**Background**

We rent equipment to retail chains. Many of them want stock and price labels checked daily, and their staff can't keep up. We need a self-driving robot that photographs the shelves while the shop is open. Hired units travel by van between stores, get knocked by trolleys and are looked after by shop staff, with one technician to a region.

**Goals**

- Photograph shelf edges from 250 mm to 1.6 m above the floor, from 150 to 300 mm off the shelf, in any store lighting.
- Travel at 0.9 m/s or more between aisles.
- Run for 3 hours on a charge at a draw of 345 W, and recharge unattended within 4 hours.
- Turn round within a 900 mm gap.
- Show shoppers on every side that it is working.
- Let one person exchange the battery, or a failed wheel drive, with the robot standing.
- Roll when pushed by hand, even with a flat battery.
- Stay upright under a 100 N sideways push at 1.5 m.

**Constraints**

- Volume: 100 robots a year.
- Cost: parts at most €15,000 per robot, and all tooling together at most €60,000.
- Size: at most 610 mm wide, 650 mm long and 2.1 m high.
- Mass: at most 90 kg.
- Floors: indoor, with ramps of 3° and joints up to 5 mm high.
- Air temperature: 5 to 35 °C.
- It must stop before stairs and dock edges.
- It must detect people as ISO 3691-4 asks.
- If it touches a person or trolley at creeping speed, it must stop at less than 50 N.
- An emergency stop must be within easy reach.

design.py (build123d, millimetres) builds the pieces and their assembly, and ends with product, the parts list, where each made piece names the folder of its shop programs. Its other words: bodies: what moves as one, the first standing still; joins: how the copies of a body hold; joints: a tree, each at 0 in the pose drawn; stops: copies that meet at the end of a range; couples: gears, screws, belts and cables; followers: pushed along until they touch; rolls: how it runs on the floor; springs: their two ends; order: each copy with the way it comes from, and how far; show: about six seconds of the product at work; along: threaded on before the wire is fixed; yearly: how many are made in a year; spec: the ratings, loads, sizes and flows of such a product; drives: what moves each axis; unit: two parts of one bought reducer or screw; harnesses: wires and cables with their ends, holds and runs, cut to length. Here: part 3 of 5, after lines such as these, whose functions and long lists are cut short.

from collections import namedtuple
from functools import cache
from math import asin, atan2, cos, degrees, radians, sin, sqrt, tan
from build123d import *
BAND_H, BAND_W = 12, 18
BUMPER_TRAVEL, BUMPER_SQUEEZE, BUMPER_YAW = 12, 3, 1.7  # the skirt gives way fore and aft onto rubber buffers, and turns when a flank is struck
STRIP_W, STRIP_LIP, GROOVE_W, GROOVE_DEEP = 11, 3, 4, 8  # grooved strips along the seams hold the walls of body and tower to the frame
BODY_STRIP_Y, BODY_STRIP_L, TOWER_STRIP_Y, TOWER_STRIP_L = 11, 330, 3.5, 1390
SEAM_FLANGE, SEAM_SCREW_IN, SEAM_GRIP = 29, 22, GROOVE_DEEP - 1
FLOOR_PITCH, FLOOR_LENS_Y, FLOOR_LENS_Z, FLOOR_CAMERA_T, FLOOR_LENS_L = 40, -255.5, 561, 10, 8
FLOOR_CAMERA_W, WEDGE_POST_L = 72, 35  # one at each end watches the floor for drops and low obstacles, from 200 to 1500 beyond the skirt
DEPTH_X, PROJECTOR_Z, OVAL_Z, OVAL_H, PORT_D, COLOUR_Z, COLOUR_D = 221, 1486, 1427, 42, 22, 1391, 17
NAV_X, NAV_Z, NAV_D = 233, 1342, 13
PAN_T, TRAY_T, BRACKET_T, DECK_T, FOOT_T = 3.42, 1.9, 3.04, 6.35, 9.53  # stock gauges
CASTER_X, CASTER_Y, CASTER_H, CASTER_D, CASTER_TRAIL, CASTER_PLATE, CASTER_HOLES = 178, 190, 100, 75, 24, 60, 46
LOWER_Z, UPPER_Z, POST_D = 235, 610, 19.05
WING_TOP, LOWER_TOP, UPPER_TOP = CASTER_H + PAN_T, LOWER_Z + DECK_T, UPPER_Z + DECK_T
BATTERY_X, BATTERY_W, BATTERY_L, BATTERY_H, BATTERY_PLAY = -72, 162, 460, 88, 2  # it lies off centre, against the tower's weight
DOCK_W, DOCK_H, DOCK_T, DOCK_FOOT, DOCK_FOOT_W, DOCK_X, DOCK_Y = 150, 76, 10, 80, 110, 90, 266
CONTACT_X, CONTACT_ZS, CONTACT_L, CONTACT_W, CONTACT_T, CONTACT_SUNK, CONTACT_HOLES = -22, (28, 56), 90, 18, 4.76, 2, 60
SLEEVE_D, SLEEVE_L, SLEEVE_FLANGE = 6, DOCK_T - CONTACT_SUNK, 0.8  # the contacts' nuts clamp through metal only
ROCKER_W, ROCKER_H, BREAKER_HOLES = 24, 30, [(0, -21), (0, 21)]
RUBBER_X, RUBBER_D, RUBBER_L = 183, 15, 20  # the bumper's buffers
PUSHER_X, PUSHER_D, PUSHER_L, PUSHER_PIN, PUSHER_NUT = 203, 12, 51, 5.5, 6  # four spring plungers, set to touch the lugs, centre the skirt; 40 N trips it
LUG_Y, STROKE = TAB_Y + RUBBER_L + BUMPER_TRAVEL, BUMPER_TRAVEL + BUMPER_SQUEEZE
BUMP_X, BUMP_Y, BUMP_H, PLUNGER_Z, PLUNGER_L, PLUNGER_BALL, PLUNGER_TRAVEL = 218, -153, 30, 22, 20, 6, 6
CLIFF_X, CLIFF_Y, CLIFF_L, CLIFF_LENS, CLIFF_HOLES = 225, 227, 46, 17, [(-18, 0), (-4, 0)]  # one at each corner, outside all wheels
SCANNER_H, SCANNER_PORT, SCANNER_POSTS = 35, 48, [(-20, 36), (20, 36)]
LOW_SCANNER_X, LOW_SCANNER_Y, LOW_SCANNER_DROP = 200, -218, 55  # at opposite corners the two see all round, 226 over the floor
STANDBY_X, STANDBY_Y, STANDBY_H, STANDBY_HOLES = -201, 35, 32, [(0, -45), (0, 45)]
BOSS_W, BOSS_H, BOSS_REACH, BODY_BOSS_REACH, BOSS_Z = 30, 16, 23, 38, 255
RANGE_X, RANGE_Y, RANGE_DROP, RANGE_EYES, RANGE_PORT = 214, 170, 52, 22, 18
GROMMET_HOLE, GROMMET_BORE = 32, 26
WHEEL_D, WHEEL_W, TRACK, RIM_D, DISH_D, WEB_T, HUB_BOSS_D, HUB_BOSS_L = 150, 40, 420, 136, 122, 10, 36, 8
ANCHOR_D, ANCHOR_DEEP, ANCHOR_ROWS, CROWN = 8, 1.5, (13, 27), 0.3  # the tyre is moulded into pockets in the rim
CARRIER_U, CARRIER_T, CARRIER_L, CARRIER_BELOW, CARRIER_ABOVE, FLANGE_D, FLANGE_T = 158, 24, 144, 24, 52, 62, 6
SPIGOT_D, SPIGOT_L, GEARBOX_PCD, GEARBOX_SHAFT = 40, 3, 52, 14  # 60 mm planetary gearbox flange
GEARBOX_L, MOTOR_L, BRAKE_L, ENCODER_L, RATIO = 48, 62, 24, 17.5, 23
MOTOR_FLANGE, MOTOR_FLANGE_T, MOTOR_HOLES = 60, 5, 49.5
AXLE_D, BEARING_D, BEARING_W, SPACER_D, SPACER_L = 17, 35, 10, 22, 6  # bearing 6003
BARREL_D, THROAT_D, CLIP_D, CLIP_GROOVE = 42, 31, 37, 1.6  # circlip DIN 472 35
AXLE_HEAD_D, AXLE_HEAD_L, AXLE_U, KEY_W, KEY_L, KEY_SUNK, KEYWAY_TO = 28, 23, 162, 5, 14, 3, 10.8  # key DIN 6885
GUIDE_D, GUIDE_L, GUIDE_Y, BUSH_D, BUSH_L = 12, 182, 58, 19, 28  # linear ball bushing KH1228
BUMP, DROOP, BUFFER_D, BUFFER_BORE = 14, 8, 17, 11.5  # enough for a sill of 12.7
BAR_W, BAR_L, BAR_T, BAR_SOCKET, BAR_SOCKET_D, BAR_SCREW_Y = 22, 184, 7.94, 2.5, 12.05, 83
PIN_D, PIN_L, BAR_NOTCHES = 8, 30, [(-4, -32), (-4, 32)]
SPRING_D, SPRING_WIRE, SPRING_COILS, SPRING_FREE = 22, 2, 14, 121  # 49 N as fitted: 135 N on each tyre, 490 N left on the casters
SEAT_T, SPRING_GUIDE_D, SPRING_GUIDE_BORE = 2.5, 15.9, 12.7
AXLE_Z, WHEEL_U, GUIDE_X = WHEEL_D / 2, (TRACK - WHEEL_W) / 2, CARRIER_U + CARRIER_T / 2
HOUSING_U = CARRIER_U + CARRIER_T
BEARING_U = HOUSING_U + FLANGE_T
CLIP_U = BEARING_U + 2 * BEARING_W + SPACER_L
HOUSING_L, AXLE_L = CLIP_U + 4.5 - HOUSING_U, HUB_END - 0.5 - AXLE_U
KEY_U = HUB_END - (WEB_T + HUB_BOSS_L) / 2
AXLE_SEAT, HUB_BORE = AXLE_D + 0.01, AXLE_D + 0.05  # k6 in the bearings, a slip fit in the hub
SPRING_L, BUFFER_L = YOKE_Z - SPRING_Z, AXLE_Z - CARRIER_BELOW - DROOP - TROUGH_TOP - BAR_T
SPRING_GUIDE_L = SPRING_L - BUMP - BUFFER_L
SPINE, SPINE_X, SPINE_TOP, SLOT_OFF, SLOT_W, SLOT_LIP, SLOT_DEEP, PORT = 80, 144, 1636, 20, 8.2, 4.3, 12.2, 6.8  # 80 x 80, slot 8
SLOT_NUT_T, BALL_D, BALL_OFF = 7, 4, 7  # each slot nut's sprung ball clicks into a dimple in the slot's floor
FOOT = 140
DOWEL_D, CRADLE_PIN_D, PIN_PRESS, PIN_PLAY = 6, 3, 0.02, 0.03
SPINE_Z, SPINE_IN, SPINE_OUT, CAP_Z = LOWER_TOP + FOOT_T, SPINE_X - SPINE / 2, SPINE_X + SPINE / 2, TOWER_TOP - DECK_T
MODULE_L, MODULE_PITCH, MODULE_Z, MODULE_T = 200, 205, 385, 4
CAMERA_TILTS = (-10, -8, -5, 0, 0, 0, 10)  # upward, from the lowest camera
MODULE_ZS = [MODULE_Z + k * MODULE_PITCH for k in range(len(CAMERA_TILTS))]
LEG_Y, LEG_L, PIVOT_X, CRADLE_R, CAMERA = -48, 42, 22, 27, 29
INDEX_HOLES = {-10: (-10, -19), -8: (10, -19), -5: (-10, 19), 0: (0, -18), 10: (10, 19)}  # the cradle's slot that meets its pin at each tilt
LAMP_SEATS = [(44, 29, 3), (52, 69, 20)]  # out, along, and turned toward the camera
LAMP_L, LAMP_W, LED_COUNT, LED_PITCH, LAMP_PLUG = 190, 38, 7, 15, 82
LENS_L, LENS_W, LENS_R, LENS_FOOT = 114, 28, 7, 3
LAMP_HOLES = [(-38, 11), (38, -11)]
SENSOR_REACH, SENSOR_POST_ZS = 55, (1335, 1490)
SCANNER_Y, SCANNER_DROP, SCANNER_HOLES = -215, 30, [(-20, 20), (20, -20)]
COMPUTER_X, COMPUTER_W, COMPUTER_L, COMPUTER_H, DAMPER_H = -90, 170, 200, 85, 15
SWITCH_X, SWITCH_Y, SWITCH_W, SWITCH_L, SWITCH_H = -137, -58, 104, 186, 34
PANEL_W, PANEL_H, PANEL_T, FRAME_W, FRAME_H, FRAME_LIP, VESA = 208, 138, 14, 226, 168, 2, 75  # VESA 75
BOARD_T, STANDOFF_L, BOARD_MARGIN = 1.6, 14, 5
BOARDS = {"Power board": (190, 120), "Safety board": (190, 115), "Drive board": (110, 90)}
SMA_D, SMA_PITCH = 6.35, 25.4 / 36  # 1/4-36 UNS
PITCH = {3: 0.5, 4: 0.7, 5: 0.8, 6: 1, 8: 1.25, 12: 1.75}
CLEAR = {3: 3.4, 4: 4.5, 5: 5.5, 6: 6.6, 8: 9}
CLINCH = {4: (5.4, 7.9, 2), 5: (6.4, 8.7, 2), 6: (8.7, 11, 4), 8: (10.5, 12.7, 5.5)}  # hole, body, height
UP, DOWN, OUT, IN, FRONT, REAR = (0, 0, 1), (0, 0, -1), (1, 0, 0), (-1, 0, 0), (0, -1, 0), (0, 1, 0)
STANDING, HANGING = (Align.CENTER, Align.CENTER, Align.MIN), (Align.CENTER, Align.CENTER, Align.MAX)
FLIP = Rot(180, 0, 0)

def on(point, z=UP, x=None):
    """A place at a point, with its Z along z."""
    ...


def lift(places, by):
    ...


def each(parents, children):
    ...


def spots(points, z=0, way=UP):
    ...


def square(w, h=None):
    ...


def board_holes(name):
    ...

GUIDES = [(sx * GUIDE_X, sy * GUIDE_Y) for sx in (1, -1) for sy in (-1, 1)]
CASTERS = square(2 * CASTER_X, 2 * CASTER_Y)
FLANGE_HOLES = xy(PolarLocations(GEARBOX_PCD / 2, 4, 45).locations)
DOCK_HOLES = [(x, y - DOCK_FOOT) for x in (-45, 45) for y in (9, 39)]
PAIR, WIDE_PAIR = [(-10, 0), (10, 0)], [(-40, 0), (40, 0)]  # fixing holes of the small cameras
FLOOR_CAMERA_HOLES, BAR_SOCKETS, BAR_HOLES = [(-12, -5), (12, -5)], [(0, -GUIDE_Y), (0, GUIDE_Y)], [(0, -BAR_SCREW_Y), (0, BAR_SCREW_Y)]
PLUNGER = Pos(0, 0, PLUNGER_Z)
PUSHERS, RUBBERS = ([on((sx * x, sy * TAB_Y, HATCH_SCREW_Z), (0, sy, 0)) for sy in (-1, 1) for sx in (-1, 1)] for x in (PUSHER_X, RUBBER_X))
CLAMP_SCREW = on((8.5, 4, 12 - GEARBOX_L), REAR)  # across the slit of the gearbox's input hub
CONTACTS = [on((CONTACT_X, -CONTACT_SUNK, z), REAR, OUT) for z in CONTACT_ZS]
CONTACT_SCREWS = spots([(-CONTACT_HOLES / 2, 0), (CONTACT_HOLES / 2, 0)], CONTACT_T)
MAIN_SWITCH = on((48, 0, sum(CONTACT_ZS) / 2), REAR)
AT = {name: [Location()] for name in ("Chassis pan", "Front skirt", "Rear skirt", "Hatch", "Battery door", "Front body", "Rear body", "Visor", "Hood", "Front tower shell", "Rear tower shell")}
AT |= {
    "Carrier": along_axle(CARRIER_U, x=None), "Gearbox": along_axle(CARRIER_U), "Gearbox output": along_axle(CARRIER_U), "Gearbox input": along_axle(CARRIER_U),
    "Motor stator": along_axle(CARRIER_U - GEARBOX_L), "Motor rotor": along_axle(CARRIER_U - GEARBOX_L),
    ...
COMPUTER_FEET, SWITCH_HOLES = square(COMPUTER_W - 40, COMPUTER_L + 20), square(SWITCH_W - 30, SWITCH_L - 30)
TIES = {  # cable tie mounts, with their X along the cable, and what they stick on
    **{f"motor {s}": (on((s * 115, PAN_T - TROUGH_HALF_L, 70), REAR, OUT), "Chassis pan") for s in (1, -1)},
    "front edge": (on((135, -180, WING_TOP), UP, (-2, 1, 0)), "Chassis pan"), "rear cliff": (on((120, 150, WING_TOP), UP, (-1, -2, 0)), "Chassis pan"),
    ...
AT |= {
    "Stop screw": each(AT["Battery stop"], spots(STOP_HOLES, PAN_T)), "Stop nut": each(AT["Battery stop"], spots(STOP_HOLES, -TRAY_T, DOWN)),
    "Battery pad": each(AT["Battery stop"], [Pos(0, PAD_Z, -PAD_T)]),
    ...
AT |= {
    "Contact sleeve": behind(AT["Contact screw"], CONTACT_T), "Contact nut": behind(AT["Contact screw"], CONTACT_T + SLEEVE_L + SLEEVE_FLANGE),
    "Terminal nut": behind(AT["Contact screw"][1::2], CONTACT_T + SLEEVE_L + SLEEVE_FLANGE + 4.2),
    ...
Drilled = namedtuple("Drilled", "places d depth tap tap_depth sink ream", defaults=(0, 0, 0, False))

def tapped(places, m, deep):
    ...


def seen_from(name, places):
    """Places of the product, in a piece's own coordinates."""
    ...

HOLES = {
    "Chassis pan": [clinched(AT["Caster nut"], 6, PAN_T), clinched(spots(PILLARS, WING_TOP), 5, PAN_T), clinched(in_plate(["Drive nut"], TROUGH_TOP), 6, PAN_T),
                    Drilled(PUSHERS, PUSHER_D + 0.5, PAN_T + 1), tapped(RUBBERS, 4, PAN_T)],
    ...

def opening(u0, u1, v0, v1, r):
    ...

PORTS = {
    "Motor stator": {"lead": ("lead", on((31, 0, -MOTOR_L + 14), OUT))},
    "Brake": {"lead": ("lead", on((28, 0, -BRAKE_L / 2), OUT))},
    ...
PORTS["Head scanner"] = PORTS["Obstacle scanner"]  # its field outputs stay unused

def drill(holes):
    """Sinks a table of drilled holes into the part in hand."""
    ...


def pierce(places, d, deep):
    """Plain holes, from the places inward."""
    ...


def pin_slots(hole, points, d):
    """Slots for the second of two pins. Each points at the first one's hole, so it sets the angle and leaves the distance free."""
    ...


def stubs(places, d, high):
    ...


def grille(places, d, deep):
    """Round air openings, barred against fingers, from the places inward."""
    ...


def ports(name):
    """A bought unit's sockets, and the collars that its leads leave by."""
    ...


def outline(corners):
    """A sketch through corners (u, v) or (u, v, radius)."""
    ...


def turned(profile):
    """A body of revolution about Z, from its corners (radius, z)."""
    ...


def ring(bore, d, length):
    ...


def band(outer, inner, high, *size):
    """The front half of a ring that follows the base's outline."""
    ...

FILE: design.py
def make_dock_block():
    with BuildPart() as part:
        extrude(Plane.XZ * outline(opening(-DOCK_W / 2, DOCK_W / 2, 0, DOCK_H, 4)), DOCK_T)
        extrude(Plane.YZ * outline([(-DOCK_T, 0), (-DOCK_T, DOCK_T + 6), (-DOCK_T - 6, DOCK_T), (-DOCK_FOOT, DOCK_T), (-DOCK_FOOT, 0)]), DOCK_FOOT_W / 2, both=True)
        with BuildSketch(*[Plane(at) for at in CONTACTS]):
            SlotOverall(CONTACT_L + 0.6, CONTACT_W + 0.6)
        extrude(amount=CONTACT_SUNK, mode=Mode.SUBTRACT)
        pierce(each(CONTACTS, CONTACT_SCREWS), SLEEVE_D + 0.4, DOCK_T + CONTACT_T)
        with Locations(MAIN_SWITCH):
            Box(ROCKER_W + 1, ROCKER_H + 1, DOCK_T, align=HANGING, mode=Mode.SUBTRACT)
        pierce(each([MAIN_SWITCH], spots(BREAKER_HOLES)), CLEAR[3], DOCK_T)
        pierce(spots(DOCK_HOLES, 0, DOWN), 5, DOCK_T)
    return part.part


def make_dock_contact():
    with BuildPart() as part:
        with BuildSketch():
            SlotOverall(CONTACT_L, CONTACT_W)
        extrude(amount=CONTACT_T)
        drill(HOLES["Dock contact"])
    return part.part


# ================================================================ drive
LEAD_IN = 0.5


def carrier_outline():
    return outline(opening(-CARRIER_L / 2, CARRIER_L / 2, -CARRIER_BELOW, CARRIER_ABOVE, 3))


def make_carrier():
    with BuildPart() as part:
        extrude(carrier_outline(), CARRIER_T)
        Hole(SPIGOT_D / 2)
        pierce([on((s * GUIDE_Y, CARRIER_ABOVE, CARRIER_T / 2), REAR) for s in (-1, 1)], BUSH_D, CARRIER_ABOVE + CARRIER_BELOW)
        chamfer([e for e in part.edges().filter_by(GeomType.CIRCLE) if e.is_closed], LEAD_IN)
        with Locations(*FLANGE_HOLES):
            Hole(CLEAR[5] / 2)
    return part.part


def make_guide_bar():
    """Foot and yoke of a drive module: with the shafts they keep the springs captive. The foot is screwed to the pan; the yoke's notches slide onto two pins of the deck."""
    with BuildPart() as part:
        with BuildSketch() as plate:
            Rectangle(BAR_W, BAR_L)
            with Locations(*[(x - BAR_W / 2, y) for x, y in BAR_NOTCHES]):
                SlotCenterToCenter(BAR_W, PIN_D + 0.2, mode=Mode.SUBTRACT)
            fillet([v for v in plate.vertices() if abs(v.X) > BAR_W / 2 - 0.1], 3)
        extrude(amount=BAR_T)
        pierce(spots(BAR_HOLES, BAR_T), CLEAR[6], BAR_T)
        pierce(spots(BAR_SOCKETS, BAR_T), BAR_SOCKET_D, BAR_SOCKET)
        drill(HOLES["Guide bar"])
    return part.part


# Turned outlines as (radius, z), each from the end that it is cut from.
HOUSING_BARREL = [(BARREL_D / 2 - LEAD_IN, HOUSING_L), (BARREL_D / 2, HOUSING_L - LEAD_IN), (BARREL_D / 2, FLANGE_T), (FLANGE_D / 2 - LEAD_IN, FLANGE_T),
                  (FLANGE_D / 2, FLANGE_T - LEAD_IN), (FLANGE_D / 2, 0)]
HOUSING_SPIGOT = [(SPIGOT_D / 2 - 0.02 - LEAD_IN, -SPIGOT_L), (SPIGOT_D / 2 - 0.02, LEAD_IN - SPIGOT_L), (SPIGOT_D / 2 - 0.02, 0)]
HOUSING_BORE = [(BEARING_D / 2 + LEAD_IN, HOUSING_L), (BEARING_D / 2, HOUSING_L - LEAD_IN), (BEARING_D / 2, FLANGE_T), (THROAT_D / 2, FLANGE_T), (THROAT_D / 2, -SPIGOT_L)]
AXLE_OUTLINE = [(AXLE_SEAT / 2 - LEAD_IN, AXLE_L), (AXLE_SEAT / 2, AXLE_L - LEAD_IN), (AXLE_SEAT / 2, BEARING_U - AXLE_U), (SPACER_D / 2, BEARING_U - AXLE_U),
                (SPACER_D / 2, AXLE_HEAD_L), (AXLE_HEAD_D / 2 - LEAD_IN, AXLE_HEAD_L), (AXLE_HEAD_D / 2, AXLE_HEAD_L - LEAD_IN), (AXLE_HEAD_D / 2, 0)]
AXLE_SOCKET, AXLE_SOCKET_DRILL, AXLE_SLOT, AXLE_THREAD, SPACER_BORE = 19, 13.5, 18, 15, AXLE_D + 0.2
AXLE_BORE = [(GEARBOX_SHAFT / 2 + LEAD_IN, 0), (GEARBOX_SHAFT / 2, LEAD_IN), (GEARBOX_SHAFT / 2, AXLE_SOCKET)]
HUB_RIM = [(RIM_D / 2 - 1, 0), (RIM_D / 2, 1), (RIM_D / 2, WHEEL_W - LEAD_IN), (RIM_D / 2 - LEAD_IN, WHEEL_W)]
HUB_BOSS = [(HUB_BOSS_D / 2 - 1, WHEEL_W + HUB_BOSS_L), (HUB_BOSS_D / 2, WHEEL_W + HUB_BOSS_L - 1), (HUB_BOSS_D / 2, WHEEL_W + 2), (HUB_BOSS_D / 2 + 2, WHEEL_W)]
HUB_DISH = [(DISH_D / 2 + 1, 0), (DISH_D / 2, 1), (DISH_D / 2, WHEEL_W - WEB_T - 3), (DISH_D / 2 - 3, WHEEL_W - WEB_T), (HUB_BORE / 2 + LEAD_IN, WHEEL_W - WEB_T),
            (HUB_BORE / 2, WHEEL_W - WEB_T + LEAD_IN), (HUB_BORE / 2, WHEEL_W + HUB_BOSS_L)]


def make_bearing_housing():
    with BuildPart() as part:
        add(turned(HOUSING_BARREL + HOUSING_SPIGOT[::-1] + HOUSING_BORE[::-1]))
        pierce([Pos(0, 0, CLIP_U - HOUSING_U + CLIP_GROOVE)], CLIP_D, CLIP_GROOVE)
        drill(HOLES["Bearing housing"])
    return part.part

def make_axle():
    with BuildPart() as part:
        add(turned([(0, AXLE_L), *AXLE_OUTLINE, *AXLE_BORE, (0, AXLE_SOCKET)]))
        drill([Drilled([FLIP], AXLE_SOCKET_DRILL, AXLE_SOCKET + 1), tapped([Pos(0, 0, AXLE_L)], 6, AXLE_THREAD)])
        with BuildSketch(Plane(on((AXLE_D / 2 - KEY_SUNK, 0, KEY_U - AXLE_U), OUT, UP))):
            SlotOverall(KEY_L, KEY_W)
        with BuildSketch(Plane(on((KEY_W, 0, 0), OUT, UP))):  # the gearbox's key drives in this slot
            SlotOverall(2 * AXLE_SLOT, KEY_W)
        extrude(amount=AXLE_HEAD_D, mode=Mode.SUBTRACT)
    return part.part


def make_bearing_spacer():
    return ring(SPACER_BORE, SPACER_D, SPACER_L)


def make_wheel_hub():
    with BuildPart() as part:
        add(turned(HUB_RIM + HUB_BOSS[::-1] + HUB_DISH[::-1]))
        Box(KEYWAY_TO, KEY_W, WHEEL_W + HUB_BOSS_L, align=(Align.MIN, Align.CENTER, Align.MIN), mode=Mode.SUBTRACT)
        drill(HOLES["Wheel hub"])
    return part.part


def make_tyre():
    """Moulded onto the hub. The crown is its draft."""
    tread = WHEEL_D / 2
    with BuildPart() as part:
        add(turned([(RIM_D / 2 - 5, 1), (tread - CROWN, 1, 3), (tread, WHEEL_W / 2), (tread - CROWN, WHEEL_W - 1, 3), (RIM_D / 2 - 5, WHEEL_W - 1)]))
        add(make_wheel_hub(), mode=Mode.SUBTRACT)
    return part.part


def make_spring():
    return ring(SPRING_D - 2 * SPRING_WIRE, SPRING_D, SPRING_L)


def make_stop_ring():
    return ring(BUFFER_BORE, BUFFER_D, BUFFER_L)


def make_spring_guide():
    """Keeps the spring straight, and backs the upper stop ring against the yoke."""
    return ring(SPRING_GUIDE_BORE, SPRING_GUIDE_D, SPRING_GUIDE_L)


# ================================================================ tower
def make_tower_foot():
    with BuildPart() as part:
        with BuildSketch():
            RectangleRounded(FOOT, FOOT + 4, 8)
        extrude(amount=FOOT_T)
        pierce(seen_from("Tower foot", AT["Foot bolt"]), CLEAR[8], FOOT_T)
        drill(HOLES["Tower foot"])
    return part.part


def mirrored(half):
    return half + [(-u, *rest) for u, *rest in half[::-1]]


def spine_section():
    face = SPINE / 2
    slot = outline(mirrored([(SLOT_W / 2, face + 1), (SLOT_W / 2, face - SLOT_LIP), (10, face - SLOT_LIP, 0.5), (10, face - 6.5, 1), (4.5, face - SLOT_DEEP, 1)]))
    arm = outline(mirrored([(7, face - 3, 1), (7, face - 8, 1), (12.5, face - 14, 1), (12.5, 0)]))
    with BuildSketch() as sketch:
        RectangleRounded(SPINE, SPINE, 4)
        with PolarLocations(0, 4):
            add(arm, mode=Mode.SUBTRACT)
            with GridLocations(2 * SLOT_OFF, 0, 2, 1):
                add(slot, mode=Mode.SUBTRACT)
        with Locations(*square(2 * SLOT_OFF)):
            Circle(PORT / 2, mode=Mode.SUBTRACT)
    return sketch.sketch


def make_spine():
    with BuildPart() as part:
        extrude(spine_section(), SPINE_TOP - SPINE_Z)
        drill(HOLES["Spine"])
    return part.part


def module_section():
    """Base with a tongue for the spine's slot, the camera's leg, two finned lamp seats on a web, and the baffle between lamps and camera, whose head holds both shells."""
    web_y, seat_w, half, root, tip = 47, LAMP_W + 4, 1.6, LAMP_SEATS[0][0] - 3.2, TOWER_STRIP_Y + SEAM_GRIP
    front, rear = (at.position.X - STRIP_LIP - GROOVE_W / 2 - SPINE_OUT for at in AT["Tower seam strip"])
    with BuildSketch() as sketch:
        add(outline([(0, LEG_Y, 1), (LEG_L, LEG_Y, 1), (LEG_L, LEG_Y + MODULE_T + 2, 1), (MODULE_T, LEG_Y + MODULE_T + 2, 2), (MODULE_T, web_y, 2),
                     (LAMP_SEATS[0][0], web_y), (LAMP_SEATS[0][0], web_y + MODULE_T + 1), (0, web_y + MODULE_T + 1, 2)]))
        with Locations((0, SLOT_OFF)):
            RectangleRounded(5, SLOT_W - 0.4, 0.8)
        with Locations(*[Location((x, y), -a) for x, y, a in LAMP_SEATS]):
            Rectangle(MODULE_T, seat_w, align=(Align.MAX, Align.CENTER))
            with Locations(*[(-10, v) for v in (-7.7, 0, 7.7)]):
                SlotOverall(18, 2.5)
        add(outline([(root - half, tip), (root - half, -half, 2), (front - half, -half, 0.5), (front - half, -tip, 1.5), (front + half, -tip, 1.5), (front + half, half, 1),
                     (rear + half, half, 0.5), (rear + half, tip, 1.5), (rear - half, tip, 1.5), (rear - half, half, 0.5), (root + half, half, 1), (root + half, tip)]))
    return sketch.sketch


def make_module_bracket():
    with BuildPart() as part:
        extrude(module_section(), MODULE_L / 2, both=True)
        drill(HOLES["Module bracket"])
    return part.part


def make_camera_cradle():
    swing = max(CAMERA_TILTS) + 1
    with BuildPart() as part:
        with BuildSketch():
            RectangleRounded(38, 2 * CRADLE_R + 18, 6)
            for middle in (90, 270):
                SlotArc(Edge.make_circle(CRADLE_R, start_angle=middle - swing, end_angle=middle + swing), CLEAR[4], mode=Mode.SUBTRACT)
        extrude(amount=BRACKET_T)
        drill(HOLES["Camera cradle"])
        extrude(pin_slots((0, 0), INDEX_HOLES.values(), CRADLE_PIN_D), BRACKET_T, mode=Mode.SUBTRACT)
    return part.part


def make_sensor_plate():
    posts = seen_from("Sensor plate", AT["Sensor plate screw"])
    with BuildPart() as part:
        extrude(outline(opening(SPINE_X + SLOT_OFF - DEPTH_X - 11, NAV_X - DEPTH_X + 18, SENSOR_POST_ZS[0] - OVAL_Z - 11, SENSOR_POST_ZS[1] - OVAL_Z + 11, 6)), BRACKET_T)
        pierce(posts, CLEAR[6], BRACKET_T)
        pierce(seen_from("Sensor plate", AT["Sensor screw"]), CLEAR[3], BRACKET_T)
    return part.part


def lens_section():
    with BuildSketch() as sketch:
        add(outline(mirrored([(LENS_W / 2, 0), (LENS_W / 2, LENS_FOOT, 0.5), (LENS_R, LENS_FOOT, 0.8), (LENS_R, LENS_R + 4, LENS_R - 0.5)])))
        RectangleRounded(8, 7, 1, mode=Mode.SUBTRACT)
    return sketch.sketch


def make_lamp_lens():
    """A rod lens, which draws the LEDs' light into an upright band."""
    with BuildPart() as part:
        extrude(Plane.YZ * lens_section(), LENS_L / 2, both=True)
        drill(HOLES["Lamp lens"])
    return part.part


# ================================================================ boards
def bare_board(size, holes):
    with BuildPart() as part:
        Box(*size, BOARD_T, align=STANDING)
        with Locations(*holes):
            Hole(1.6)
    return part.part


def make_power_board():
    return bare_board(BOARDS["Power board"], board_holes("Power board"))


def make_safety_board():
    return bare_board(BOARDS["Safety board"], board_holes("Safety board"))


def make_drive_board():
    return bare_board(BOARDS["Drive board"], board_holes("Drive board"))


def make_lamp_board():
    return bare_board((LAMP_L, LAMP_W), LAMP_HOLES)


# ================================================================ bought units
def motor_flange(z, t, hole):
    with BuildSketch(Plane.XY.offset(z)) as sketch:
        RectangleRounded(MOTOR_FLANGE, MOTOR_FLANGE, 5)
        Circle(25, mode=Mode.SUBTRACT)
        with Locations(*square(MOTOR_HOLES)):
            Circle(hole / 2, mode=Mode.SUBTRACT)
    extrude(sketch.sketch, t)


def make_gearbox():
    with BuildPart() as part:
        add(turned([(8.6, SPIGOT_L), (SPIGOT_D / 2 - 0.01, SPIGOT_L), (SPIGOT_D / 2 - 0.01, 0), (29.5, 0), (29.5, -GEARBOX_L), (5, -GEARBOX_L),
                    (5, 6 - GEARBOX_L), (22, 6 - GEARBOX_L), (22, -14), (8.6, -14)]))
        pierce(spots(FLANGE_HOLES), 5, 13)
        motor_flange(-GEARBOX_L, 10, 4)
        pierce([on((0, 0, -GEARBOX_L), DOWN)], 36.04, 2.5)
        pierce(lift([CLAMP_SCREW], MOTOR_FLANGE / 2), 8, MOTOR_FLANGE / 2)
    return part.part


def make_gearbox_output():
    with BuildPart() as part:
        r = GEARBOX_SHAFT / 2 - 0.01
        add(turned([(0, 22), (r - LEAD_IN, 22), (r, 22 - LEAD_IN), (r, SPIGOT_L), (8.55, SPIGOT_L), (8.55, -14.1), (21, -14.1), (21, -30), (0, -30)]))
        with BuildSketch(Plane(on((r - KEY_SUNK, 0, 13), OUT, UP))):
            SlotOverall(KEY_L, KEY_W - 0.02)
        extrude(amount=KEY_W)
    return part.part


def make_gearbox_input():
    """The sun gear's slit hub, which clamps the motor's shaft."""
    with BuildPart() as part:
        add(turned([(4, -30.2), (14, -30.2), (14, 6.1 - GEARBOX_L), (4, 6.1 - GEARBOX_L)]))
        Box(15, 1, GEARBOX_L, align=(Align.MIN, Align.CENTER, Align.MAX), mode=Mode.SUBTRACT)
        pierce(lift([CLAMP_SCREW], 12), 7.5, 12)
        pierce([CLAMP_SCREW], CLEAR[4], 4)
        pierce([CLAMP_SCREW], 4, 20)
    return part.part


def make_motor_stator():
    with BuildPart() as part:
        add(turned([(4.05, 2), (18, 2), (18, 0), (28.5, 0), (28.5, -MOTOR_L), (4.05, -MOTOR_L), (4.05, 8 - MOTOR_L), (14, 8 - MOTOR_L), (14, -8), (4.05, -8)]))
        motor_flange(-MOTOR_FLANGE_T, MOTOR_FLANGE_T, CLEAR[4])
        ports("Motor stator")
    return part.part


def make_motor_rotor():
    tail = -MOTOR_L - BRAKE_L - 10
    return turned([(0, GEARBOX_L - 30.5), (4, GEARBOX_L - 30.5), (4, -8.1), (13.5, -8.1), (13.5, 8.1 - MOTOR_L), (4, 8.1 - MOTOR_L), (4, tail), (0, tail)])


def motor_can(name, d, length, bore_deep):
    with BuildPart() as part:
        Cylinder(d / 2, length, align=HANGING)
        pierce([Location()], 8.4, bore_deep)
        ports(name)
    return part.part


def make_bearing_inner_ring():
    with BuildPart() as part:
        add(ring(AXLE_D, 22.8, BEARING_W))
        chamfer(part.edges().filter_by(GeomType.CIRCLE).group_by(SortBy.RADIUS)[0], 0.3)
    return part.part


def make_bearing_outer_ring():
    with BuildPart() as part:
        add(ring(23, BEARING_D, BEARING_W))
        chamfer(part.edges().filter_by(GeomType.CIRCLE).group_by(SortBy.RADIUS)[-1], 0.3)
    return part.part


def make_circlip():
    with BuildPart() as part:
        add(ring(THROAT_D, CLIP_D, 1.5))
        with Locations((CLIP_D / 2, 0)):
            Box(10, 6, 4, mode=Mode.SUBTRACT)
    return part.part


def make_wheel_key():
    with BuildPart() as part:
        with BuildSketch():
            SlotOverall(KEY_L, KEY_W)
        extrude(amount=KEY_W)
    return part.part


def make_guide_bush():
    bore, seat = GUIDE_D / 2 + 0.015, BUSH_D / 2 + 0.015
    return turned([(bore, 0), (seat, 0), (seat, LEAD_IN - BUSH_L), (seat - 0.3, -BUSH_L), (bore, -BUSH_L)])


def make_contact_sleeve():
    top = SLEEVE_L + SLEEVE_FLANGE
    return turned([(2.15, 0), (SLEEVE_D / 2, 0), (SLEEVE_D / 2, SLEEVE_L), (4.5, SLEEVE_L), (4.5, top), (2.15, top)])


def make_caster_plate():
    with BuildPart() as part:
        with BuildSketch():
            RectangleRounded(CASTER_PLATE, CASTER_PLATE, 6)
        extrude(amount=-2.5)
        add(turned([(0, 0), (22, 0), (22, -9), (6, -9), (6, -16.1), (12, -16.1), (12, -19), (0, -19)]))
        pierce(spots(square(CASTER_HOLES)), CLEAR[6], 2.5)
    return part.part


def make_caster_fork():
    axle = CASTER_D / 2 - CASTER_H
    with BuildPart() as part:
        add(turned([(6.05, -9.05), (24, -9.05), (24, -16.05), (6.05, -16.05)]))
        for x in (-15.5, 13):
            extrude(Plane.YZ.offset(x) * outline([(-17, -15), (CASTER_TRAIL - 6, axle - 9, 6), (CASTER_TRAIL + 12, axle - 9, 6), (18, -15)]), 2.5)
        stubs([on((-17, CASTER_TRAIL, axle), OUT)], 8, 34)
    return part.part


def make_caster_wheel():
    return turned([(4.05, -12.8), (10, -12.8), (10, -12), (CASTER_D / 2, -12, 6), (CASTER_D / 2, 12, 6), (10, 12), (10, 12.8), (4.05, 12.8)])


def case(name, size, r, holes=(), m=3, lenses=()):
    """A box that stands on z = 0, with tapped holes in its base, its sockets, and lenses given as (place, diameter, length)."""
    with BuildPart() as part:
        Box(*size, align=STANDING)
        fillet(part.edges().filter_by(Axis.Z), r)
        for at, d, length in lenses:
            stubs([at], d, length)
            pierce(lift([at], length), 0.7 * d, 0.8)
        if holes:
            pierce(spots(holes, 0, DOWN), m, 2 * m)
        ports(name)
    return part.part


def make_battery():
    with BuildPart() as part:
        Box(BATTERY_W, BATTERY_L, BATTERY_H, align=STANDING)
        fillet(part.edges().filter_by(Axis.Z), 8)
        for k in (0, -1):
            fillet(part.edges().group_by(Axis.Z)[k], 3)
        with BuildSketch(Plane.XY.offset(40)):  # its handle
            with Locations((0, BATTERY_L / 2)):
                RectangleRounded(112, 66, 14)
                RectangleRounded(96, 52, 7, mode=Mode.SUBTRACT)
        extrude(amount=12)
        with Locations(PORTS["Battery"]["out"][1]):  # its terminal box
            Box(30, 18, 36, align=HANGING)
        ports("Battery")
    return part.part


def make_standby_battery():
    return case("Standby battery", (50, 110, STANDBY_H), 4, STANDBY_HOLES)


def make_bump_switch():
    with BuildPart() as part:
        add(case("Bump switch", (40, 16, BUMP_H), 2, PAIR))
        pierce(lift([PLUNGER], 10), 7.1, 10)
        pierce(lift([PLUNGER], 2), 9.2, PLUNGER_TRAVEL + 2)
    return part.part


def make_bump_plunger():
    centre = PLUNGER_L - PLUNGER_BALL / 2
    with BuildPart() as part:
        add(turned([(0, 0), (4.5, 0), (4.5, 2), (3.5, 2), (3.5, centre), (0, centre)]))
        with Locations((0, 0, centre)):
            Sphere(PLUNGER_BALL / 2)
    return part.part


def make_spring_plunger():
    bore, r = PUSHER_PIN / 2 + 0.03, PUSHER_D / 2
    return turned([(bore, 0), (r, 0), (r, -PUSHER_L), (0, -PUSHER_L), (0, -12 - STROKE), (4, -12 - STROKE), (4, -8), (bore, -8)])


def make_plunger_pin():
    return turned([(0, STROKE), (PUSHER_PIN / 2, STROKE, 1), (PUSHER_PIN / 2, -8), (3.9, -8), (3.9, -12), (0, -12)])


def make_bumper_buffer():
    return turned([(0, -10), (2, -10), (2, 0), (RUBBER_D / 2, 0), (RUBBER_D / 2, RUBBER_L, 1), (0, RUBBER_L)])


def make_cliff_sensor():
    return case("Cliff sensor", (CLIFF_L, 14, 18), 2, CLIFF_HOLES, lenses=[(Pos(CLIFF_LENS, 0) * FLIP, 8, 2)])


def make_shelf_camera():
    return case("Shelf camera", (42, CAMERA, CAMERA), 1, PAIR, lenses=[(on((21, 0, CAMERA / 2), OUT), 28, 32)])  # C-mount


def make_depth_camera():
    eyes = ((PROJECTOR_Z, 20), (OVAL_Z + 10, 19), (OVAL_Z - 10, 19), (COLOUR_Z, 15))
    return case("Depth camera", (30, 140, 22), 3, PAIR, lenses=[(Pos(0, z - OVAL_Z, 22), d, 9) for z, d in eyes])


def make_navigation_camera():
    return case("Navigation camera", (28, 24, 16), 2, PAIR, lenses=[(Pos(0, 0, 16), NAV_D - 2, 8)])


def make_slit_camera():
    return case("Slit camera", (100, 22, 20), 6, WIDE_PAIR, lenses=[(on((x, 11, 10), REAR), 10, 1.5) for x in (-30, 0, 30)])


def make_head_cameras():
    return case("Head cameras", (40, 40, 20), 3, PAIR, lenses=[(Pos(0, 0, 20), 11, 5), (on((20, 0, 11), OUT), 11, 7), (on((0, 20, 11), REAR), 11, 9)])


def make_range_unit():
    return case("Range unit", (44, 43, 32), 3, PAIR, lenses=[(Pos(s * RANGE_EYES / 2, 0, 32), 15, 6) for s in (-1, 1)])


def scanner(name):
    with BuildPart() as part:
        add(case(name, (50, 50, SCANNER_H), 4, SCANNER_HOLES))
        add(turned([(0, SCANNER_H), (23, SCANNER_H), (20, 70, 3), (0, 70)]))
    return part.part


def make_floor_camera():
    with BuildPart() as part:
        add(case("Floor camera", (FLOOR_CAMERA_W, 18, FLOOR_CAMERA_T), 2, lenses=[(Pos(0, 0, FLOOR_CAMERA_T), 12, FLOOR_LENS_L)]))
        pierce(spots(FLOOR_CAMERA_HOLES, FLOOR_CAMERA_T), CLEAR[3], FLOOR_CAMERA_T)
    return part.part


def make_computer():
    with BuildPart() as part:
        add(case("Computer", (COMPUTER_W, COMPUTER_L, COMPUTER_H), 4))
        Box(COMPUTER_W - 16, COMPUTER_L + 38, 3, align=STANDING)
        with Locations((14, 0, COMPUTER_H)), GridLocations(10, 0, 13, 1):
            Box(6, COMPUTER_L, 14, align=HANGING, mode=Mode.SUBTRACT)
        pierce(spots(COMPUTER_FEET, 3), CLEAR[4], 3)
        pierce(seen_from("Computer", AT["Antenna"]), SMA_D, 7)
    return part.part


def make_antenna():
    return turned([(0, -5), (SMA_D / 2, -5), (SMA_D / 2, 0), (5, 0), (5, 25), (3.5, 108, 2), (0, 108)])


def make_damper():
    return turned([(0, -6), (2, -6), (2, 0), (7.5, 0), (7.5, DAMPER_H), (2, DAMPER_H), (2, DAMPER_H - 7), (0, DAMPER_H - 7)])


def make_network_switch():
    with BuildPart() as part:
        Box(SWITCH_W, SWITCH_L, SWITCH_H, align=HANGING)
        pierce(spots(SWITCH_HOLES), 4, 8)
        ports("Network switch")
    return part.part


def make_display():
    with BuildPart() as part:
        add(case("Display", (PANEL_W, PANEL_H, PANEL_T), 2))
        pierce(spots(square(VESA), PANEL_T), 4, 8)
    return part.part


def fan(name, size, pitch):
    with BuildPart() as part:
        add(case(name, (size, size, 25), 4, square(pitch), 4))
        Hole(size / 2 - 2)
        Cylinder(size / 5, 23, align=STANDING)
        with PolarLocations(0, 2, 45):
            Box(size - 2, 3, 3, align=STANDING)
        with Locations((0, 0, 14)), PolarLocations(0.31 * size, 7):
            Box(0.27 * size, 0.2 * size, 1.2, rotation=(40, 0, 0))
        with BuildSketch(Plane.XY.offset(25)):
            RectangleRounded(size, size, 4)
        extrude(amount=4)
        grille([Pos(0, 0, 29)], size - 4, 4)
    return part.part


def make_speaker():
    with BuildPart() as part:
        add(case("Speaker", (66, 66, 28), 6, square(53), 4))
        with Locations((0, 0, 28)):
            Cone(10, 28, 8, align=HANGING, mode=Mode.SUBTRACT)
    return part.part


def panel_button(name, head):
    """An M22 barrel behind the panel, and a head turned from its corners."""
    (_, at), = PORTS[name].values()
    with BuildPart() as part:
        add(turned([(0, at.position.Z), (10, at.position.Z), (10, -18), (11, -18), (11, 0), *head]))
        ports(name)
    return part.part


def make_stop_button():
    return panel_button("Stop button", [(15, 0), (15, 8), (10, 8), (10, 14), (20, 14), (20, 25, 6), (0, 25)])


def make_start_button():
    return panel_button("Start button", [(13, 0), (12, 2), (9, 2), (9, 1.5), (0, 1.5)])


def make_release_switch():
    with BuildPart() as part:
        add(panel_button("Release switch", [(14, 0), (13, 6), (0, 6)]))
        with Locations((0, 0, 6)):
            Box(2, 8, 15, align=HANGING, mode=Mode.SUBTRACT)
    return part.part


def make_main_switch():
    with BuildPart() as part:
        add(case("Main switch", (38, 51, 42), 2, BREAKER_HOLES))
        Box(ROCKER_W, ROCKER_H, DOCK_T + 3, align=HANGING)
    return part.part


def make_led_strip():
    with BuildPart() as part:
        add(band(BAND_W, BAND_W + 2, BAND_H - 2))
        with Locations(PORTS["LED strip"]["lead"][1]):
            Box(12, 6, 6, align=HANGING)
    return part.part


def make_grommet():
    bore, seat, lip = GROMMET_BORE / 2, GROMMET_HOLE / 2, GROMMET_HOLE / 2 + 1.5
    return turned([(bore, -2, 1.5), (lip, -2), (lip, 0), (seat, 0), (seat, DECK_T), (lip, DECK_T), (lip, DECK_T + 2), (bore, DECK_T + 2, 1.5)])


def make_tie_mount():
    with BuildPart() as part:
        Box(25, 25, 1.5, align=STANDING)
        Box(12, 7, 5.5, align=STANDING)
        with Locations((0, 0, 1.5)):
            Box(6, 7, 2.2, align=STANDING, mode=Mode.SUBTRACT)
    return part.part


# ================================================================ standard parts
@cache
def screw(code):
    """Socket screws by their name, such as ISO7380 M4x10."""
    standard, size = code.split(" M")
    m, length = map(int, size.split("x"))
    r, key = m / 2, {3: 2, 4: 2.5, 5: 3, 6: 4, 8: 5}[m]
    if standard == "ISO4762":
        rim, top, key = {4: 3.5, 5: 4.25, 6: 5, 8: 6.5}[m], m, int(key + 1)
        head = [(r, 0), (rim, 0), (rim, top)]
    elif standard == "ISO7380":
        rim, top = {3: 2.85, 4: 3.8, 5: 4.75, 6: 5.25, 8: 7}[m], 0.55 * m
        head = [(r, 0), (rim, 0), (rim, 0.2 * top), (0.8 * rim, 0.62 * top), (0.45 * rim, top)]
    else:
        top = 0
        head = [(r, -0.62 * m), (1.12 * m, 0)]
    with BuildPart() as part:
        add(turned([(0, -length), (0.8 * r, -length), (r, 0.2 * r - length), *head, (0, top)]))
        with BuildSketch(Plane.XY.offset(top)):
            RegularPolygon(key / 2, 6, major_radius=False)
        extrude(amount=-0.35 * m, mode=Mode.SUBTRACT)
    return part.part


def nut(m, flats, high):
    with BuildPart() as part:
        with BuildSketch():
            RegularPolygon(flats / 2, 6, major_radius=False)
        extrude(amount=high)
        Hole(m / 2)
    return part.part


def clinch_nut(m):
    hole, body, high = CLINCH[m]
    return turned([(m / 2, -0.9), (hole / 2, -0.9), (hole / 2, 0), (body / 2, 0), (body / 2, high), (m / 2, high)])


def insert(m, length):
    return turned([(m / 2, 0), (m / 2 + 0.5, 0), (m / 2 + 0.5, -length), (m / 2, -length)])


def dowel(d, length):
    end = d / 10
    return turned([(0, 0), (d / 2 - end, 0), (d / 2, end), (d / 2, length - end), (d / 2 - end, length), (0, length)])


def slot_nut(m):
    with BuildPart() as part:
        extrude(Plane.YZ * outline(mirrored([(3.9, -2), (3.9, -SLOT_LIP), (8, -SLOT_LIP), (8, -SLOT_LIP - 2.5), (4.2, -SLOT_LIP - SLOT_NUT_T)])), 11, both=True)
        Hole(m / 2)
        with Locations((BALL_OFF, 0, BALL_D / 2 - SLOT_DEEP)):
            Sphere(BALL_D / 2)
    return part.part


def hex_spacer(m, flats, length, stud, deep):
    with BuildPart() as part:
        with BuildSketch():
            RegularPolygon(flats / 2, 6, major_radius=False)
        extrude(amount=length)
        Cylinder(m / 2, stud, align=HANGING)
        pierce([Pos(0, 0, length)], m, deep)
    return part.part


# The screws of drives, casters, posts and tower come with a locking patch, DIN 267-28, which their names leave out
SCREWS = {f"{use} screw": code for code, uses in {
    "ISO7380 M3x8": ["Board", "Range", "Scanner", "Wedge", "Sensor", "Head scanner", "Low scanner", "Pan sensor", "Splice"],
    "ISO7380 M3x10": ["Lamp", "Slit camera", "Standby"],
    "ISO7380 M3x12": ["Wedge post"],
    "ISO7380 M3x14": ["Breaker"],
    "ISO7380 M3x16": ["Band", "Floor camera"],
    "ISO7380 M4x8": ["Computer", "Display", "Hanger", "Slit insert", "Hood bracket", "Seam post"],
    "ISO7380 M4x10": ["Dock", "Range bracket", "Fan plate", "Fan", "Tower fan", "Cradle", "Stop", "Scanner plate"],
    "ISO7380 M4x12": ["Body top", "Switch", "Motor"],
    "ISO7380 M4x25": ["Shell foot"],
    "ISO7380 M5x12": ["Skirt guide"],
    "ISO7380 M6x12": ["Tie", "Sensor plate", "Caster"],
    "ISO7380 M6x16": ["Pan post", "Lower deck", "Upper post", "Upper deck"],
    "ISO4762 M4x12": ["Clamp"],
    "ISO4762 M5x30": ["Strap"],
    "ISO4762 M5x40": ["Flange"],
    "ISO4762 M6x14": ["Module"],
    "ISO4762 M6x16": ["Wheel", "Drive"],
    "ISO4762 M8x20": ["Stand"],
    "ISO10642 M3x8": ["Camera"],
    "ISO10642 M3x10": ["Head camera"],
    "ISO10642 M3x12": ["Head"],
    "ISO10642 M4x10": ["Hood"],
    "ISO10642 M4x12": ["Shell top", "Hatch"],
    "ISO10642 M4x16": ["Shell"],
    "ISO10642 M4x25": ["Contact"],
    "ISO10642 M5x12": ["Cap"],
    "ISO10642 M6x20": ["Guide"],
    "ISO10642 M8x30": ["Spine"],
}.items() for use in uses} | {"Foot bolt": "ISO4762 M8x25"}


# ================================================================ pieces, bodies and order
WHITE, GREY, BLACK, BARE = "#e4e4ea paint", "#55566e paint", "black paint", "aluminium"
SHEET_AL, PLATE_AL, PROFILE_AL, STEEL = "aluminium 5052-H32", "aluminium 6061-T6", "aluminium 6063-T6", "mild steel S235"
MADE = {
    ("PC-ABS", GREY): ["Front skirt", "Rear skirt", "Hatch", "Battery door"],
    ("PC-ABS", WHITE): ["Front body", "Rear body", "Hood", "Front tower shell", "Rear tower shell"],
    ("ABS", "black plastic"): ["Bumper band", "Slot liner", "Skirt splice", "Hood foot", "Body seam strip", "Tower seam strip"],
    ("ABS", "white plastic"): ["Tower boss", "Body boss", "Body clip", "Hood seat", "Skirt lug", "Skirt runner", "Cam runner", "Tower pad", "Flank peg"],
    ("PA12", WHITE): ["Brow", "Visor"],
    ("PA12", "#38364a paint"): ["Head housing"],
    ("PA12", "white plastic"): ["Display frame"],
    ("PA12", "black plastic"): ["Dock block", "Slit insert", "Camera wedge"],
    ("acrylic", "#ffffff plastic"): ["Light band"],  # opal: it passes the strip's light
    ("acrylic", "clear"): ["Display window", "Camera window", "Lamp window", "Head window", "Cap window", "Lamp lens"],
    (STEEL, BLACK): ["Chassis pan", "Side hood bracket", "Rear hood bracket", "Seam post"],
    (STEEL, "zinc steel"): ["Battery tray", "Battery strap", "Battery stop", "Guide bar"],
    (SHEET_AL, BARE): ["Range bracket", "Fan plate", "Spine tie", "Head stand", "Camera cradle", "Sensor plate", "Display plate", "Scanner plate"],
    (SHEET_AL, "black anodised aluminium"): ["Scanner hanger"],
    (PLATE_AL, BARE): ["Tower foot", "Lower post", "Upper post", "Tray pillar", "Carrier", "Bearing housing", "Wheel hub"],
    (PLATE_AL, "black anodised aluminium"): ["Lower deck", "Upper deck"],
    (PLATE_AL, WHITE): ["Tower cap"],
    (PROFILE_AL, BARE): ["Spine"],
    (PROFILE_AL, "black anodised aluminium"): ["Module bracket"],
    ("steel C45", "blackened steel"): ["Axle", "Bearing spacer"],
    ("hardened shaft steel", "steel"): ["Guide shaft"],
    ("spring steel", "blackened steel"): ["Spring"],
    ("copper", "nickel"): ["Dock contact"],
    ("TPU", "grey rubber"): ["Tyre"],  # 90 Shore A
    ("rubber NBR", "black rubber"): ["Stop ring"],
    ("acetal (POM)", "white plastic"): ["Spring guide", "Skirt guide"],
    ("foam", "black rubber"): ["Battery pad"],
    ("FR4", "green plastic"): ["Power board", "Safety board", "Drive board"],
    ("FR4", "white plastic"): ["Lamp board"],
}


def threads(places, m, deep, male=False, pitch=None):
    return [{"male": male, "d": m, "pitch": pitch or PITCH[m], "from": list(at.position), "to": list((at * Pos(0, 0, -deep)).position)} for at in places]


def unit(name, grams, thread=(), finish="black plastic", **more):
    return {"bought": name, "grams": grams, "finish": finish, "threads": list(thread), **more}


def base_threads(points, m=3):
    return threads(spots(points, 0, DOWN), m, 2 * m)


MOTOR, GEARBOX = "brushless servo motor 24 V 80 W with 0.16 N m holding brake and 1024-line commutating encoder", "planetary gearbox 60 mm, two stages, 23:1"
CASTER = "swivel castor 75 mm, 24 mm trail, double ball race, 60 kg"
BUMP_SWITCH = "limit switch with sprung ball plunger, two NC contacts that open at 1.5 mm, 24 V 1 A"
SPRING_PLUNGER = "long-stroke spring plunger M12 x 51, stroke 15, 7 to 49 N"
SCANNER = unit("laser scanner 10 m, PoE 48 V 4 W", 130, base_threads(SCANNER_HOLES))
BARREL = threads([Location()], 22, 18, True, 1)
SLOT_THREAD = {m: threads([Pos(0, 0, -2)], m, SLOT_LIP + SLOT_NUT_T - 2) for m in (4, 6)}
BOUGHT = {
    "Gearbox": unit(GEARBOX, 620, threads(spots(FLANGE_HOLES), 5, 13) + threads(spots(square(MOTOR_HOLES), -GEARBOX_L, DOWN), 4, 10), "steel"),
    "Gearbox output": unit(GEARBOX, 220, finish="steel"), "Gearbox input": unit(GEARBOX, 45, threads(lift([CLAMP_SCREW], -4.5), 4, 10), "steel"),
    "Motor stator": unit(MOTOR, 560, finish=BLACK), "Motor rotor": unit(MOTOR, 210, finish="steel"),
    "Brake": unit(MOTOR, 300, finish="zinc steel"), "Encoder": unit(MOTOR, 40),
    "Bearing outer ring": {"bought": "BEARING 6003"}, "Bearing inner ring": {"bought": "BEARING 6003"},
    "Circlip": unit("circlip DIN 472 35 x 1.5", 3, finish="blackened steel", material="spring steel", flexible=True),
    "Wheel key": unit("parallel key DIN 6885 A 5 x 5 x 14", 3, finish="steel", material="steel C45"),
    "Wheel washer": unit("large washer ISO 7094 6", 5, finish="zinc steel", material=STEEL),
    "Wheel lock washer": unit("wedge-locking washer pair DIN 25201 6", 1, finish="zinc steel", material="steel C45"),
    "Contact sleeve": unit("flanged brass sleeve 4.3 x 6 x 8", 1, finish="brass", material="brass C360"),
    "Guide bush": unit("sealed linear ball bushing KH1228, 12 x 19 x 28", 19, finish="steel"),
    "Caster plate": unit(CASTER, 130, finish="zinc steel"), "Caster fork": unit(CASTER, 170, finish="zinc steel"), "Caster wheel": unit(CASTER, 110, finish="grey plastic"),
    "Battery": unit("LiFePO4 battery pack 25.6 V 42 Ah with protection board, thermistor and 30 A fuse", 11000),
    "Standby battery": unit("NiMH standby battery 24 V 0.6 Ah with charger and 2 A fuse", 320, base_threads(STANDBY_HOLES)),
    "Main switch": unit("two-pole rocker switch and magnetic breaker 65 V 25 A", 130, base_threads(BREAKER_HOLES), "red plastic"),
    "Release switch": unit("key switch 22 mm, spring return, 24 V 2 A", 55, BARREL, "steel"),
    "Bump switch": unit(BUMP_SWITCH, 60, base_threads(PAIR)), "Bump plunger": unit(BUMP_SWITCH, 5),
    "Spring plunger": unit(SPRING_PLUNGER, 22, threads([Location()], PUSHER_D, PUSHER_L, True), "blackened steel"), "Plunger pin": unit(SPRING_PLUNGER, 6, finish="steel"),
    "Bumper buffer": unit("rubber buffer 15 x 20, M4", 7, threads([Location()], 4, 10, True), "black rubber"),
    "Cliff sensor": unit("optical floor sensor with background suppression and PNP output, 24 V 0.5 W", 20, base_threads(CLIFF_HOLES)),
    "Low scanner": unit("safety laser scanner 270 degrees, two outputs, four fields, 24 V 4 W", 150, base_threads(SCANNER_HOLES)),
    "Scanner post": unit("hexagon spacer M4 x 55", 8, threads([Location()], 4, 6, True) + threads([Pos(0, 0, LOW_SCANNER_DROP)], 4, 8), BARE),
    "Wedge post": unit("hexagon spacer M3 x 35", 7, threads([Location()], 3, 6, True) + threads([Pos(0, 0, WEDGE_POST_L)], 3, 7), "zinc steel"),
    "Stop button": unit("emergency stop button 22 mm, two NC contacts, 24 V 2 A", 60, BARREL, "red plastic"),
    "Start button": unit("push button 22 mm, 24 V 1 A", 25, BARREL),
    "Panel nut": unit("panel nut M22 x 1", 6, threads([Pos(0, 0, 4)], 22, 4, pitch=1), "zinc steel"),
    "Computer": unit("industrial computer 24 V 120 W with SSD, inertial sensor, CAN and Wi-Fi", 3100, threads(seen_from("Computer", AT["Antenna"]), SMA_D, 7, pitch=SMA_PITCH), BARE),
    "Antenna": unit("Wi-Fi rod antenna, SMA", 12, threads([Location()], SMA_D, 5, True, SMA_PITCH)),
    "Damper": unit("anti-vibration mount 15 x 15, M4", 8, threads([Location()], 4, 6, True) + threads([Pos(0, 0, DAMPER_H)], 4, 7)),
    "Network switch": unit("10-port gigabit PoE Ethernet switch 24 V 45 W", 650, threads(spots(SWITCH_HOLES), 4, 8), "dark grey paint"),
    "Display": unit("8.9 inch LCD display with LED backlight, USB-C 5 V 5 W", 350, threads(spots(square(VESA), PANEL_T), 4, 8), "#ffffff plastic"),
    "Obstacle scanner": SCANNER, "Head scanner": SCANNER,
    "Range unit": unit("laser range sensor, CAN, 24 V 1 W", 80, base_threads(PAIR)),
    "Shelf camera": unit("GigE camera 12 MP with C-mount lens, PoE 48 V 3 W", 150, base_threads(PAIR)),
    "Depth camera": unit("structured-light depth camera, USB 5 V 2.5 W", 130, base_threads(PAIR)),

    "Navigation camera": unit("wide-angle camera, USB 5 V 1 W", 20, base_threads(PAIR)),
    "Slit camera": unit("stereo depth camera, USB 5 V 2 W", 60, base_threads(WIDE_PAIR)),
    "Head cameras": unit("three-way camera, USB 5 V 2 W", 50, base_threads(PAIR)),
    "Floor camera": unit("time-of-flight camera with field monitoring and two isolated switching outputs, USB 5 V 3 W", 40),
    "Base fan": unit("fan 80 x 25 with guard and filter, 24 V 2 W", 90, base_threads(square(71.5), 4)),
    "Tower fan": unit("fan 60 x 25 with guard, 24 V 3 W", 60, base_threads(square(50), 4)),
    "Speaker": unit("speaker 8 ohm 3 W", 90, base_threads(square(53), 4)),
    "LED strip": unit("RGB LED strip 24 V 7 W", 30, finish="white plastic", flexible=True),
    "Grommet": unit("rubber grommet 26 x 32", 4, finish="black rubber", material="rubber EPDM"),
    "Sensor post": unit("hexagon spacer M6 x 55", 22, threads([Location()], 6, 10, True) + threads([Pos(0, 0, SENSOR_REACH)], 6, 12), BARE),
    "Foot nut": unit("self-clinching nut M8", 4, threads([Pos(0, 0, CLINCH[8][2])], 8, CLINCH[8][2] + 0.9), "zinc steel"),
    **{f"{use} slot nut": unit(f"T-slot nut 8 with sprung ball, M{m}", 12, SLOT_THREAD[m], "zinc steel") for use, m in (("Tie", 6), ("Module", 6), ("Sensor", 6), ("Shell", 4))},
    "Tie mount": unit("self-adhesive cable tie mount 25 x 25", 1, finish="white plastic", material="ABS"),
    **{name: {"bought": code} for name, code in {
        **SCREWS, "Foot dowel": f"ISO2338 {DOWEL_D}x14", "Deck pin": f"ISO2338 {PIN_D}x{PIN_L}", "Cradle pin": f"ISO2338 {CRADLE_PIN_D}x8",
        "Spring seat": "ISO7089 M12", "Plunger nut": "ISO4035 M12", "Contact nut": "ISO4032 M4", "Terminal nut": "ISO4032 M4",
        **{f"{use} insert": "INSERT M3x5" for use in ("Head", "Wedge", "Splice")},
        "Board standoff": f"STANDOFF M3x{STANDOFF_L}", "Cover standoff": f"STANDOFF M4x{BOSS_Z - LOWER_Z}",
        **{f"{use} nut": f"CLINCH M{m}" for use, m in (("Hood", 4), ("Stop", 4), ("Cap", 5), ("Strap", 5), ("Caster", 6), ("Drive", 6))},
        **{f"{use} insert": "INSERT M4x8" for use in ("Dock", "Tower", "Body", "Frame", "Hatch")}}.items()},
}
BOUGHT["Splice screw"]["finish"] = "blackened steel"


def copies(name, share=0, of=1):
    """The names of a piece's copies, or of one of several equal shares of them."""
    count = len(AT[name]) // of
    return [f"{name}-{share * count + k + 1}" for k in range(count)]


def place(copy):
    name, _, number = copy.rpartition("-")
    return AT[name][int(number) - 1]


def named(what):
    return what if isinstance(what, list) else copies(what) if what in AT else [what]


def put(what, way=UP, travel=60):
    return {"put": named(what), "from": list(way), "travel": travel}


def bring(what, *moves):
    return {"put": named(what), "path": [list(move) for move in moves]}


def fit(what, travel=45):
    """Steps that bring copies in along their own Z; those that lie alike go together."""
    ways = {}
    for copy in named(what):
        ways.setdefault(tuple(round(v * travel / abs(travel), 5) for v in Plane(place(copy)).z_dir), []).append(copy)
    return [put(group, way, abs(travel)) for way, group in ways.items()]


def aside(name, first, *steps):
    return {"group": name, "steps": [{"put": named(first)}, *steps]}


def joined(children, parents, how):
    """Joins each parent to its share of the children."""
    children, parents = named(children), named(parents)
    return [[child, parents[k * len(parents) // len(children)], how] for k, child in enumerate(children)]


def mounts(parent):
    return [copy for copy, (_, stuck_on) in zip(copies("Tie mount"), TIES.values()) if stuck_on == parent]


def drive_unit(k, side):
    def mine(name):
        return copies(name, k, 2)

    way, (foot, yoke) = Plane(AT["Axle"][k]).z_dir, mine("Guide bar")
    bearings, spacers = [list(pair) for pair in zip(mine("Bearing outer ring"), mine("Bearing inner ring"))], mine("Bearing spacer")
    gearbox, motor = ([copy for name in BOUGHT if BOUGHT[name]["bought"] == sold_as for copy in mine(name)] for sold_as in (GEARBOX, MOTOR))
    return aside(
        f"{side} drive", mine("Bearing housing"), put(bearings[0], way), put(spacers[0], way), put(bearings[1], way), put(mine("Circlip"), way),
        put(mine("Axle"), -way, 80), put(mine("Carrier"), -way), *fit(mine("Guide bush")), put(gearbox, -way), *fit(mine("Flange screw")),
        put(motor, -way), *fit(mine("Motor screw")), *fit(mine("Clamp screw")),
        put(spacers[1], way), *fit(mine("Wheel key"), 20), aside(f"{side} tyred hub", mine("Wheel hub"), {"put": mine("Tyre"), "in_place": "poured"}),
        put(f"@{side} tyred hub", way), put(mine("Wheel washer"), way), put(mine("Wheel lock washer"), way), *fit(mine("Wheel screw")),
        aside(f"{side} guides", foot, put(mine("Guide shaft")), *fit(mine("Guide screw")[:2]), put(copies("Stop ring", k, 4), UP, 220)),
        put(f"@{side} guides", DOWN, 220), put(mine("Spring seat"), UP, 150), put(copies("Stop ring", k + 2, 4), UP, 150), put(mine("Spring guide"), UP, 150),
        put(mine("Spring"), UP, 150), aside(f"{side} yoke", yoke, *fit(mine("Skirt guide")), *fit(mine("Skirt guide screw"))),
        put(f"@{side} yoke"), *fit(mine("Guide screw")[2:]))  # a bench press holds the yoke down on the springs


def module(k):
    def mine(name):
        return copies(name, k, len(MODULE_ZS))

    return aside(  # the lamp boards lie on heat paste
        f"module {k + 1}", mine("Module bracket"), *fit(mine("Cradle pin")), put(mine("Lamp board"), (1, 0.1, 0)), put(mine("Lamp lens"), OUT), *fit(mine("Lamp screw"), 35),
        aside(f"camera {k + 1}", mine("Shelf camera"), put(mine("Camera cradle"), REAR), *fit(mine("Camera screw"))),
        put(f"@camera {k + 1}", FRONT), *fit(mine("Cradle screw")))


def wedge(k, *more):
    return aside(f"wedge {k + 1}", copies("Camera wedge", k, 2), *[step for name in ("Wedge insert", "Floor camera", "Floor camera screw") for step in fit(copies(name, k, 2))], *more)


SIDES, ENDS = ("left", "right"), (("Front", FRONT), ("Rear", REAR))
SPRUNG = ["Carrier", "Guide bush", "Spring seat", "Gearbox", "Motor stator", "Brake", "Encoder", "Bearing housing", "Bearing outer ring", "Circlip", "Flange screw", "Motor screw"]
TURNING = ["Axle", "Gearbox output", "Bearing inner ring", "Bearing spacer", "Wheel key", "Wheel hub", "Tyre", "Wheel washer", "Wheel lock washer", "Wheel screw"]
BODIES, JOINTS = {"frame": ["Chassis pan-1"]}, []
for k, side in enumerate(SIDES):
    centre = [(1 - 2 * k) * TRACK / 2, 0, AXLE_Z]
    for body, names in (("carrier", SPRUNG), ("wheel", TURNING), ("rotor", ["Motor rotor", "Gearbox input", "Clamp screw"])):
        BODIES[f"{side} {body}"] = [copy for name in names for copy in copies(name, k, 2)]
    JOINTS += [{"name": f"{side} suspension", "type": "slide", "on": "frame", "moves": f"{side} carrier", "at": [*GUIDES[2 * k], AXLE_Z], "axis": UP, "range": [-DROOP, BUMP]},
               *[{"name": f"{side} {body}", "type": "hinge", "on": f"{side} carrier", "moves": f"{side} {body}", "at": centre, "axis": OUT} for body in ("wheel", "rotor")]]
for n, (x, y) in enumerate(CASTERS, 1):
    BODIES |= {f"caster fork {n}": [f"Caster fork-{n}"], f"caster wheel {n}": [f"Caster wheel-{n}"]}
    JOINTS += [{"name": f"caster swivel {n}", "type": "hinge", "on": "frame", "moves": f"caster fork {n}", "at": [x, y, CASTER_H], "axis": UP},
               {"name": f"caster wheel {n}", "type": "hinge", "on": f"caster fork {n}", "moves": f"caster wheel {n}", "at": [x, y + CASTER_TRAIL, CASTER_D / 2], "axis": OUT}]
FLOATING = ["Front skirt", "Rear skirt", "Hatch", "Battery door", "Hatch screw", "Hatch insert", "Bumper band", "Slot liner", "Skirt runner", "Cam runner", "Skirt lug",
            "Skirt splice", "Splice insert", "Splice screw"]
BODIES |= {"bumper": [copy for name in FLOATING for copy in copies(name)], "front plunger": ["Bump plunger-1"], "rear plunger": ["Bump plunger-2"],
           **{f"bumper pin {n}": [f"Plunger pin-{n}"] for n in (1, 2, 3, 4)}}
SLIDERS = [(f"{end} plunger", at, PLUNGER_TRAVEL) for end, at in zip(("front", "rear"), AT["Bump plunger"])]
SLIDERS += [(f"bumper pin {n}", at, STROKE) for n, at in enumerate(PUSHERS, 1)]
JOINTS += [{"name": "bumper", "type": "turn-slide", "on": "frame", "moves": "bumper", "at": [0, 0, WING_TOP], "axis": REAR, "about": UP,
            "range": {"slide": [-BUMPER_TRAVEL, BUMPER_TRAVEL], "turn": [-BUMPER_YAW, BUMPER_YAW]}},
           *[{"name": name, "type": "slide", "on": "frame", "moves": name, "at": list(at.position), "axis": list(-Plane(at).z_dir), "range": [0, travel]} for name, at, travel in SLIDERS]]

SKIRTS, BODY_HALVES, SHELLS = ([f"{end} {cover}-1" for end, _ in ENDS] for cover in ("skirt", "body", "tower shell"))
PAN_NUTS = copies("Caster nut") + copies("Strap nut") + copies("Drive nut")
PANES, LUGS = ["Camera window-1", "Lamp window-1"], [copies("Skirt lug")[:2], copies("Skirt lug")[2:]]
